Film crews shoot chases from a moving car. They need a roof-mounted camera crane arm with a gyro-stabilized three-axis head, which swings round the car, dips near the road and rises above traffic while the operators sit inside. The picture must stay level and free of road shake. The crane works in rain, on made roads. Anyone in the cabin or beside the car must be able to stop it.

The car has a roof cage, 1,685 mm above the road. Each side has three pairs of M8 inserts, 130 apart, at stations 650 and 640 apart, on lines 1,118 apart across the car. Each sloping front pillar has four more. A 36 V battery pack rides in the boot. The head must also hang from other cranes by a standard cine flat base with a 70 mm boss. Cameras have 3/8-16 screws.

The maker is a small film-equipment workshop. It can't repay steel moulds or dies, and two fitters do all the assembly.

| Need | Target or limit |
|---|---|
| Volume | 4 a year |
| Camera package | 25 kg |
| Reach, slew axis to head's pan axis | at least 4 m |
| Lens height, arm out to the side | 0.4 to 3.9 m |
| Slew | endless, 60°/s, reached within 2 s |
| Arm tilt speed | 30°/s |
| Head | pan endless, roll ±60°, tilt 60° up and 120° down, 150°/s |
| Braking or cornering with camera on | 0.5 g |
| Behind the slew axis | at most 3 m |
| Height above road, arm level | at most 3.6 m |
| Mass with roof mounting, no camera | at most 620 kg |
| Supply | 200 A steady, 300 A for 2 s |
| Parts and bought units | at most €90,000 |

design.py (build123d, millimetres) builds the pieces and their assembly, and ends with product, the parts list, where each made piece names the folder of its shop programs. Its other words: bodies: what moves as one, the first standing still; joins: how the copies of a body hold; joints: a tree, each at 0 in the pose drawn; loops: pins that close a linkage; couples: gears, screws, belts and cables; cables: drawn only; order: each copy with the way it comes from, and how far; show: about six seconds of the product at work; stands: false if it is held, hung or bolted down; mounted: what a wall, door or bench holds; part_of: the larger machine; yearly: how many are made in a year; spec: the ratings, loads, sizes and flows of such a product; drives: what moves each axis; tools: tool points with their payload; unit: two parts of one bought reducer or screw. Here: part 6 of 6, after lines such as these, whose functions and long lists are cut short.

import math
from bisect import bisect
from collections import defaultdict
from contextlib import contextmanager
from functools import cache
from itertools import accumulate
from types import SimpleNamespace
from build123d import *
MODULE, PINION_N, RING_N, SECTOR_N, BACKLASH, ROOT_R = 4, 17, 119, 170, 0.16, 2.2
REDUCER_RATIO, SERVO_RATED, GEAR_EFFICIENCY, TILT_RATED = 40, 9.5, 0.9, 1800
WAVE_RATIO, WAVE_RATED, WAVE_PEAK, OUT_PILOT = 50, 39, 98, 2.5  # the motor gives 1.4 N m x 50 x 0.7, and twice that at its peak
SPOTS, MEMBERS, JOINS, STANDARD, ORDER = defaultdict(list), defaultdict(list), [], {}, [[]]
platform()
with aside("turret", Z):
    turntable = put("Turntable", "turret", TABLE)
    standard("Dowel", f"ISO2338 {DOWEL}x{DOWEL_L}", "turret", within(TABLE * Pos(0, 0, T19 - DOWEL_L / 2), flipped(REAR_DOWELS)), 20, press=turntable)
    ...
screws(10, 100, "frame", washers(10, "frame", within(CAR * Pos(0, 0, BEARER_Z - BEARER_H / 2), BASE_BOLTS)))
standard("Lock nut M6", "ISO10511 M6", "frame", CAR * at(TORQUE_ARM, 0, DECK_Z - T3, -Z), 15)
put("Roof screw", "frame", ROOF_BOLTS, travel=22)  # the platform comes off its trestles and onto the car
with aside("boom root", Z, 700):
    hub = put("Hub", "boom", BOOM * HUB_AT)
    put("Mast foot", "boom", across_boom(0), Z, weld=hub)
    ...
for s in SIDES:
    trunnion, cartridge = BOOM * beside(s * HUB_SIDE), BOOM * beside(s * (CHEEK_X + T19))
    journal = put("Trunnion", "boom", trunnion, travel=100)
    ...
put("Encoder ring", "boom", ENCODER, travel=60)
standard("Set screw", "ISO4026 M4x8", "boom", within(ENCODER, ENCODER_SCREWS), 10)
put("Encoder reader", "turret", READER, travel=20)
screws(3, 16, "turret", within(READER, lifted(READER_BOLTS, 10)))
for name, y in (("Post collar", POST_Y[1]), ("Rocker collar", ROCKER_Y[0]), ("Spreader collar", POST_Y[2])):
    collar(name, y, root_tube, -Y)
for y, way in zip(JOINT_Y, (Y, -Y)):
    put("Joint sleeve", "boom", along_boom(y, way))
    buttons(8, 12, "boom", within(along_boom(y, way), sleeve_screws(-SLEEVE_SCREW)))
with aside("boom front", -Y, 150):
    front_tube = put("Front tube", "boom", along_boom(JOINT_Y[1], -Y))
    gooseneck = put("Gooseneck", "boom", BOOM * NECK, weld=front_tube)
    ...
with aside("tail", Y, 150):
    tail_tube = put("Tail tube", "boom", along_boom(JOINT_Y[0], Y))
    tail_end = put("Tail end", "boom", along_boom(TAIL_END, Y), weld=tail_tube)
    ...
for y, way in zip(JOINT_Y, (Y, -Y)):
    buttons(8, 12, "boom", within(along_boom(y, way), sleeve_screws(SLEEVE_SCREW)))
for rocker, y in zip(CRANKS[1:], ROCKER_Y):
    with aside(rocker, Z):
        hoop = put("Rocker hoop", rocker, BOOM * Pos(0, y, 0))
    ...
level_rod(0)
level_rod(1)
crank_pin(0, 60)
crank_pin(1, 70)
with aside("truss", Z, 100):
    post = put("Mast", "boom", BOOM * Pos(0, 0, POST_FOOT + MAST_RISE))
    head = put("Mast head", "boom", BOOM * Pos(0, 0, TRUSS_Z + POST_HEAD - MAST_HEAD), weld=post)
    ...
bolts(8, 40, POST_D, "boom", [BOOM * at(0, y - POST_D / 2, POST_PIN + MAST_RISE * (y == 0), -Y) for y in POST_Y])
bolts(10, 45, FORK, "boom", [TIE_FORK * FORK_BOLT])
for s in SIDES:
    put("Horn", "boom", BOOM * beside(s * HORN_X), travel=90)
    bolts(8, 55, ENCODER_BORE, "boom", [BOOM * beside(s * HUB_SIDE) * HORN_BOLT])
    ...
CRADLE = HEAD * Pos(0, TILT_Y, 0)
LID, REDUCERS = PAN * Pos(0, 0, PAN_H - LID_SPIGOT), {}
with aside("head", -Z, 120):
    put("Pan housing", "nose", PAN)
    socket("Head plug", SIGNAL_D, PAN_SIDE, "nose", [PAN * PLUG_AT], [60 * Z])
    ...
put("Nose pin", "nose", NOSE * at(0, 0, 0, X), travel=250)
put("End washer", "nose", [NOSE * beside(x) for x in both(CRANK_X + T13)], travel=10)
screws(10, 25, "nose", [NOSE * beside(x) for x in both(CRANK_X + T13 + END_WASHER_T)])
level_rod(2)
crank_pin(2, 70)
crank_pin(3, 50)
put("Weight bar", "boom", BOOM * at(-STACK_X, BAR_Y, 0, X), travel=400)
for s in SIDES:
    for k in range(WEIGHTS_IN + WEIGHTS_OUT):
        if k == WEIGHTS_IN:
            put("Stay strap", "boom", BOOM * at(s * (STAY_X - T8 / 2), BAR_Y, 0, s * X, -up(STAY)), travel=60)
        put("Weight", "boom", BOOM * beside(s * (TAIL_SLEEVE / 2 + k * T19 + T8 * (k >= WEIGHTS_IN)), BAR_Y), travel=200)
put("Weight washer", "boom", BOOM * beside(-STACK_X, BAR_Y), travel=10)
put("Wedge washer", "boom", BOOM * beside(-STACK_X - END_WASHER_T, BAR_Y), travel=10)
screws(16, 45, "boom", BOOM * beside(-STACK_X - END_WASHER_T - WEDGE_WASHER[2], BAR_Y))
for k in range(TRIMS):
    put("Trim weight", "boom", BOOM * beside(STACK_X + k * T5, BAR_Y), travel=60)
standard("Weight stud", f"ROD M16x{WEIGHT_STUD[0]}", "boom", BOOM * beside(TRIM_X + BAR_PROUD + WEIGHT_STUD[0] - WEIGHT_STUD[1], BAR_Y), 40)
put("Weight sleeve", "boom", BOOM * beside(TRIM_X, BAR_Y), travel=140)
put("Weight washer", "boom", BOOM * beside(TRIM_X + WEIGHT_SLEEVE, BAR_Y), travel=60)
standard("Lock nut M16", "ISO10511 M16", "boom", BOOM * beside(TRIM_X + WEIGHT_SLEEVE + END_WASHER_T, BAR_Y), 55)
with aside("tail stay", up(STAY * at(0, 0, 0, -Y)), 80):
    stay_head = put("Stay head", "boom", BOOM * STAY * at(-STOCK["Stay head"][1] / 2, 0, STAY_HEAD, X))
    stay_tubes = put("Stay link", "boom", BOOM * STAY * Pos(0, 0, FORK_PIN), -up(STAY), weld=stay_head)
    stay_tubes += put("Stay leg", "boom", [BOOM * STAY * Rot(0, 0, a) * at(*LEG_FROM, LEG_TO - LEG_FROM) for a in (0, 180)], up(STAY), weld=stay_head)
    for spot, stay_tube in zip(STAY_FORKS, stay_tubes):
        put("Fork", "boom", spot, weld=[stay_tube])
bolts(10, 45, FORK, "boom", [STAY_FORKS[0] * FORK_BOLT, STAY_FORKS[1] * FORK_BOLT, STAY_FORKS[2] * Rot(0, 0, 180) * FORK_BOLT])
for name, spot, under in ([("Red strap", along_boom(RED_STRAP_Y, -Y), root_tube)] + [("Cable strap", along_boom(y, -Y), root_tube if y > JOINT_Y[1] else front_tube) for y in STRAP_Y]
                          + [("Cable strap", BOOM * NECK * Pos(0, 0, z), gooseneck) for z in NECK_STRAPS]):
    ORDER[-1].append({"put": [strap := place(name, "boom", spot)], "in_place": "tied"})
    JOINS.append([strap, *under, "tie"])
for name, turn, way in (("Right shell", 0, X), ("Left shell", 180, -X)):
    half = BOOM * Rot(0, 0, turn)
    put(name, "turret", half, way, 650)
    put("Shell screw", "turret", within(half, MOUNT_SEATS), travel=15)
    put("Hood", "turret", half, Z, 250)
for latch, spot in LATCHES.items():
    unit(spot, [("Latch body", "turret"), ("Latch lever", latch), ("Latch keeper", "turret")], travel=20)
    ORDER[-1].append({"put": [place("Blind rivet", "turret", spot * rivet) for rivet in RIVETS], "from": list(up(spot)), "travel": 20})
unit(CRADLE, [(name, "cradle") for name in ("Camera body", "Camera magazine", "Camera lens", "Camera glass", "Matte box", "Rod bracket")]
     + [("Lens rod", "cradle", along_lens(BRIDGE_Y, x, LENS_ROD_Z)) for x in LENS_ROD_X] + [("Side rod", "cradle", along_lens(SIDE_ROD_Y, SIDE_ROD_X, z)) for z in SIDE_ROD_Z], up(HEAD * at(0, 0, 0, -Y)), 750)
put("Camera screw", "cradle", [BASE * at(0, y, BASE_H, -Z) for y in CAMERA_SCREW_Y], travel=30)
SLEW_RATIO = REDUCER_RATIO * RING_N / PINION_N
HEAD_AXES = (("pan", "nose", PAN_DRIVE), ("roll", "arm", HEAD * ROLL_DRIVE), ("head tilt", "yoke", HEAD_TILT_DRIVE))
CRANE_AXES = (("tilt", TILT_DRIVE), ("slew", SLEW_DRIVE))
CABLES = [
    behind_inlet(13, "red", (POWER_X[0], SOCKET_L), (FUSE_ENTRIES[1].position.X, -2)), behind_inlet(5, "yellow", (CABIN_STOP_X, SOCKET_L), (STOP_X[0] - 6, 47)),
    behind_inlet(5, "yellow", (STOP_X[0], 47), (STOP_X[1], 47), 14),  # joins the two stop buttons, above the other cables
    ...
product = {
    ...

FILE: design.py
    "couples": [
        {"follows": "tilt pinion", "drive": "tilt", "ratio": SECTOR_N / PINION_N, "between": ["Pinion-1", "Sector-1"]},
        {"follows": "slew pinion", "drive": "slew", "ratio": RING_N / PINION_N, "between": ["Pinion-2", "Slewing ring outer-1"]},
        *({"follows": f"{axis} rotor", "drive": f"{axis} pinion", "ratio": REDUCER_RATIO, "between": [f"Reducer input-{k}", f"Reducer output-{k}"], "unit": True} for k, (axis, _) in enumerate(CRANE_AXES, 1)),
        *({"follows": f"{axis} rotor", "drive": axis, "ratio": -WAVE_RATIO, "between": pair, "unit": True} for axis, pair in REDUCERS.items()),
    ],
    "drives": [
        {"joint": "slew", "by": ["Servo case-2", "Servo rotor-2"], "rated": SERVO_RATED * SLEW_RATIO * GEAR_EFFICIENCY, "peak": 3500, "speed": 60, "brake": True},
        {"joint": "tilt", "by": ["Servo case-1", "Servo rotor-1"], "rated": TILT_RATED, "peak": 3000, "speed": 30, "brake": True},
        *({"joint": axis, "by": [f"Motor stator-{k}", f"Motor rotor-{k}"], "rated": WAVE_RATED, "peak": WAVE_PEAK, "speed": 150} for k, (axis, *_) in enumerate(HEAD_AXES, 1)),
    ],
    "tools": [{"on": "Camera plate-1", "at": list(CRADLE.position), "payload_kg": 25}],
    "cables": CABLES,
    "order": ORDER[0],
    "show": [
        {"move": {"slew": -50, "tilt": 18, "pan": -50}, "seconds": 1.4},
        {"move": {"slew": -110, "tilt": 30, "pan": -150, "head tilt": -70, "roll": 30}, "seconds": 1.6},
        {"move": {"slew": -45, "tilt": 10, "pan": -40, "head tilt": 25, "roll": -30}, "seconds": 1.8},
        {"move": {"slew": 0, "tilt": 0, "pan": 0, "head tilt": 0, "roll": 0}, "seconds": 1.2},
    ],
    "spec": {"grams": 495000, "volts": 36},  # 450 kg of crane, and an estimated 45 kg of roof platform
}
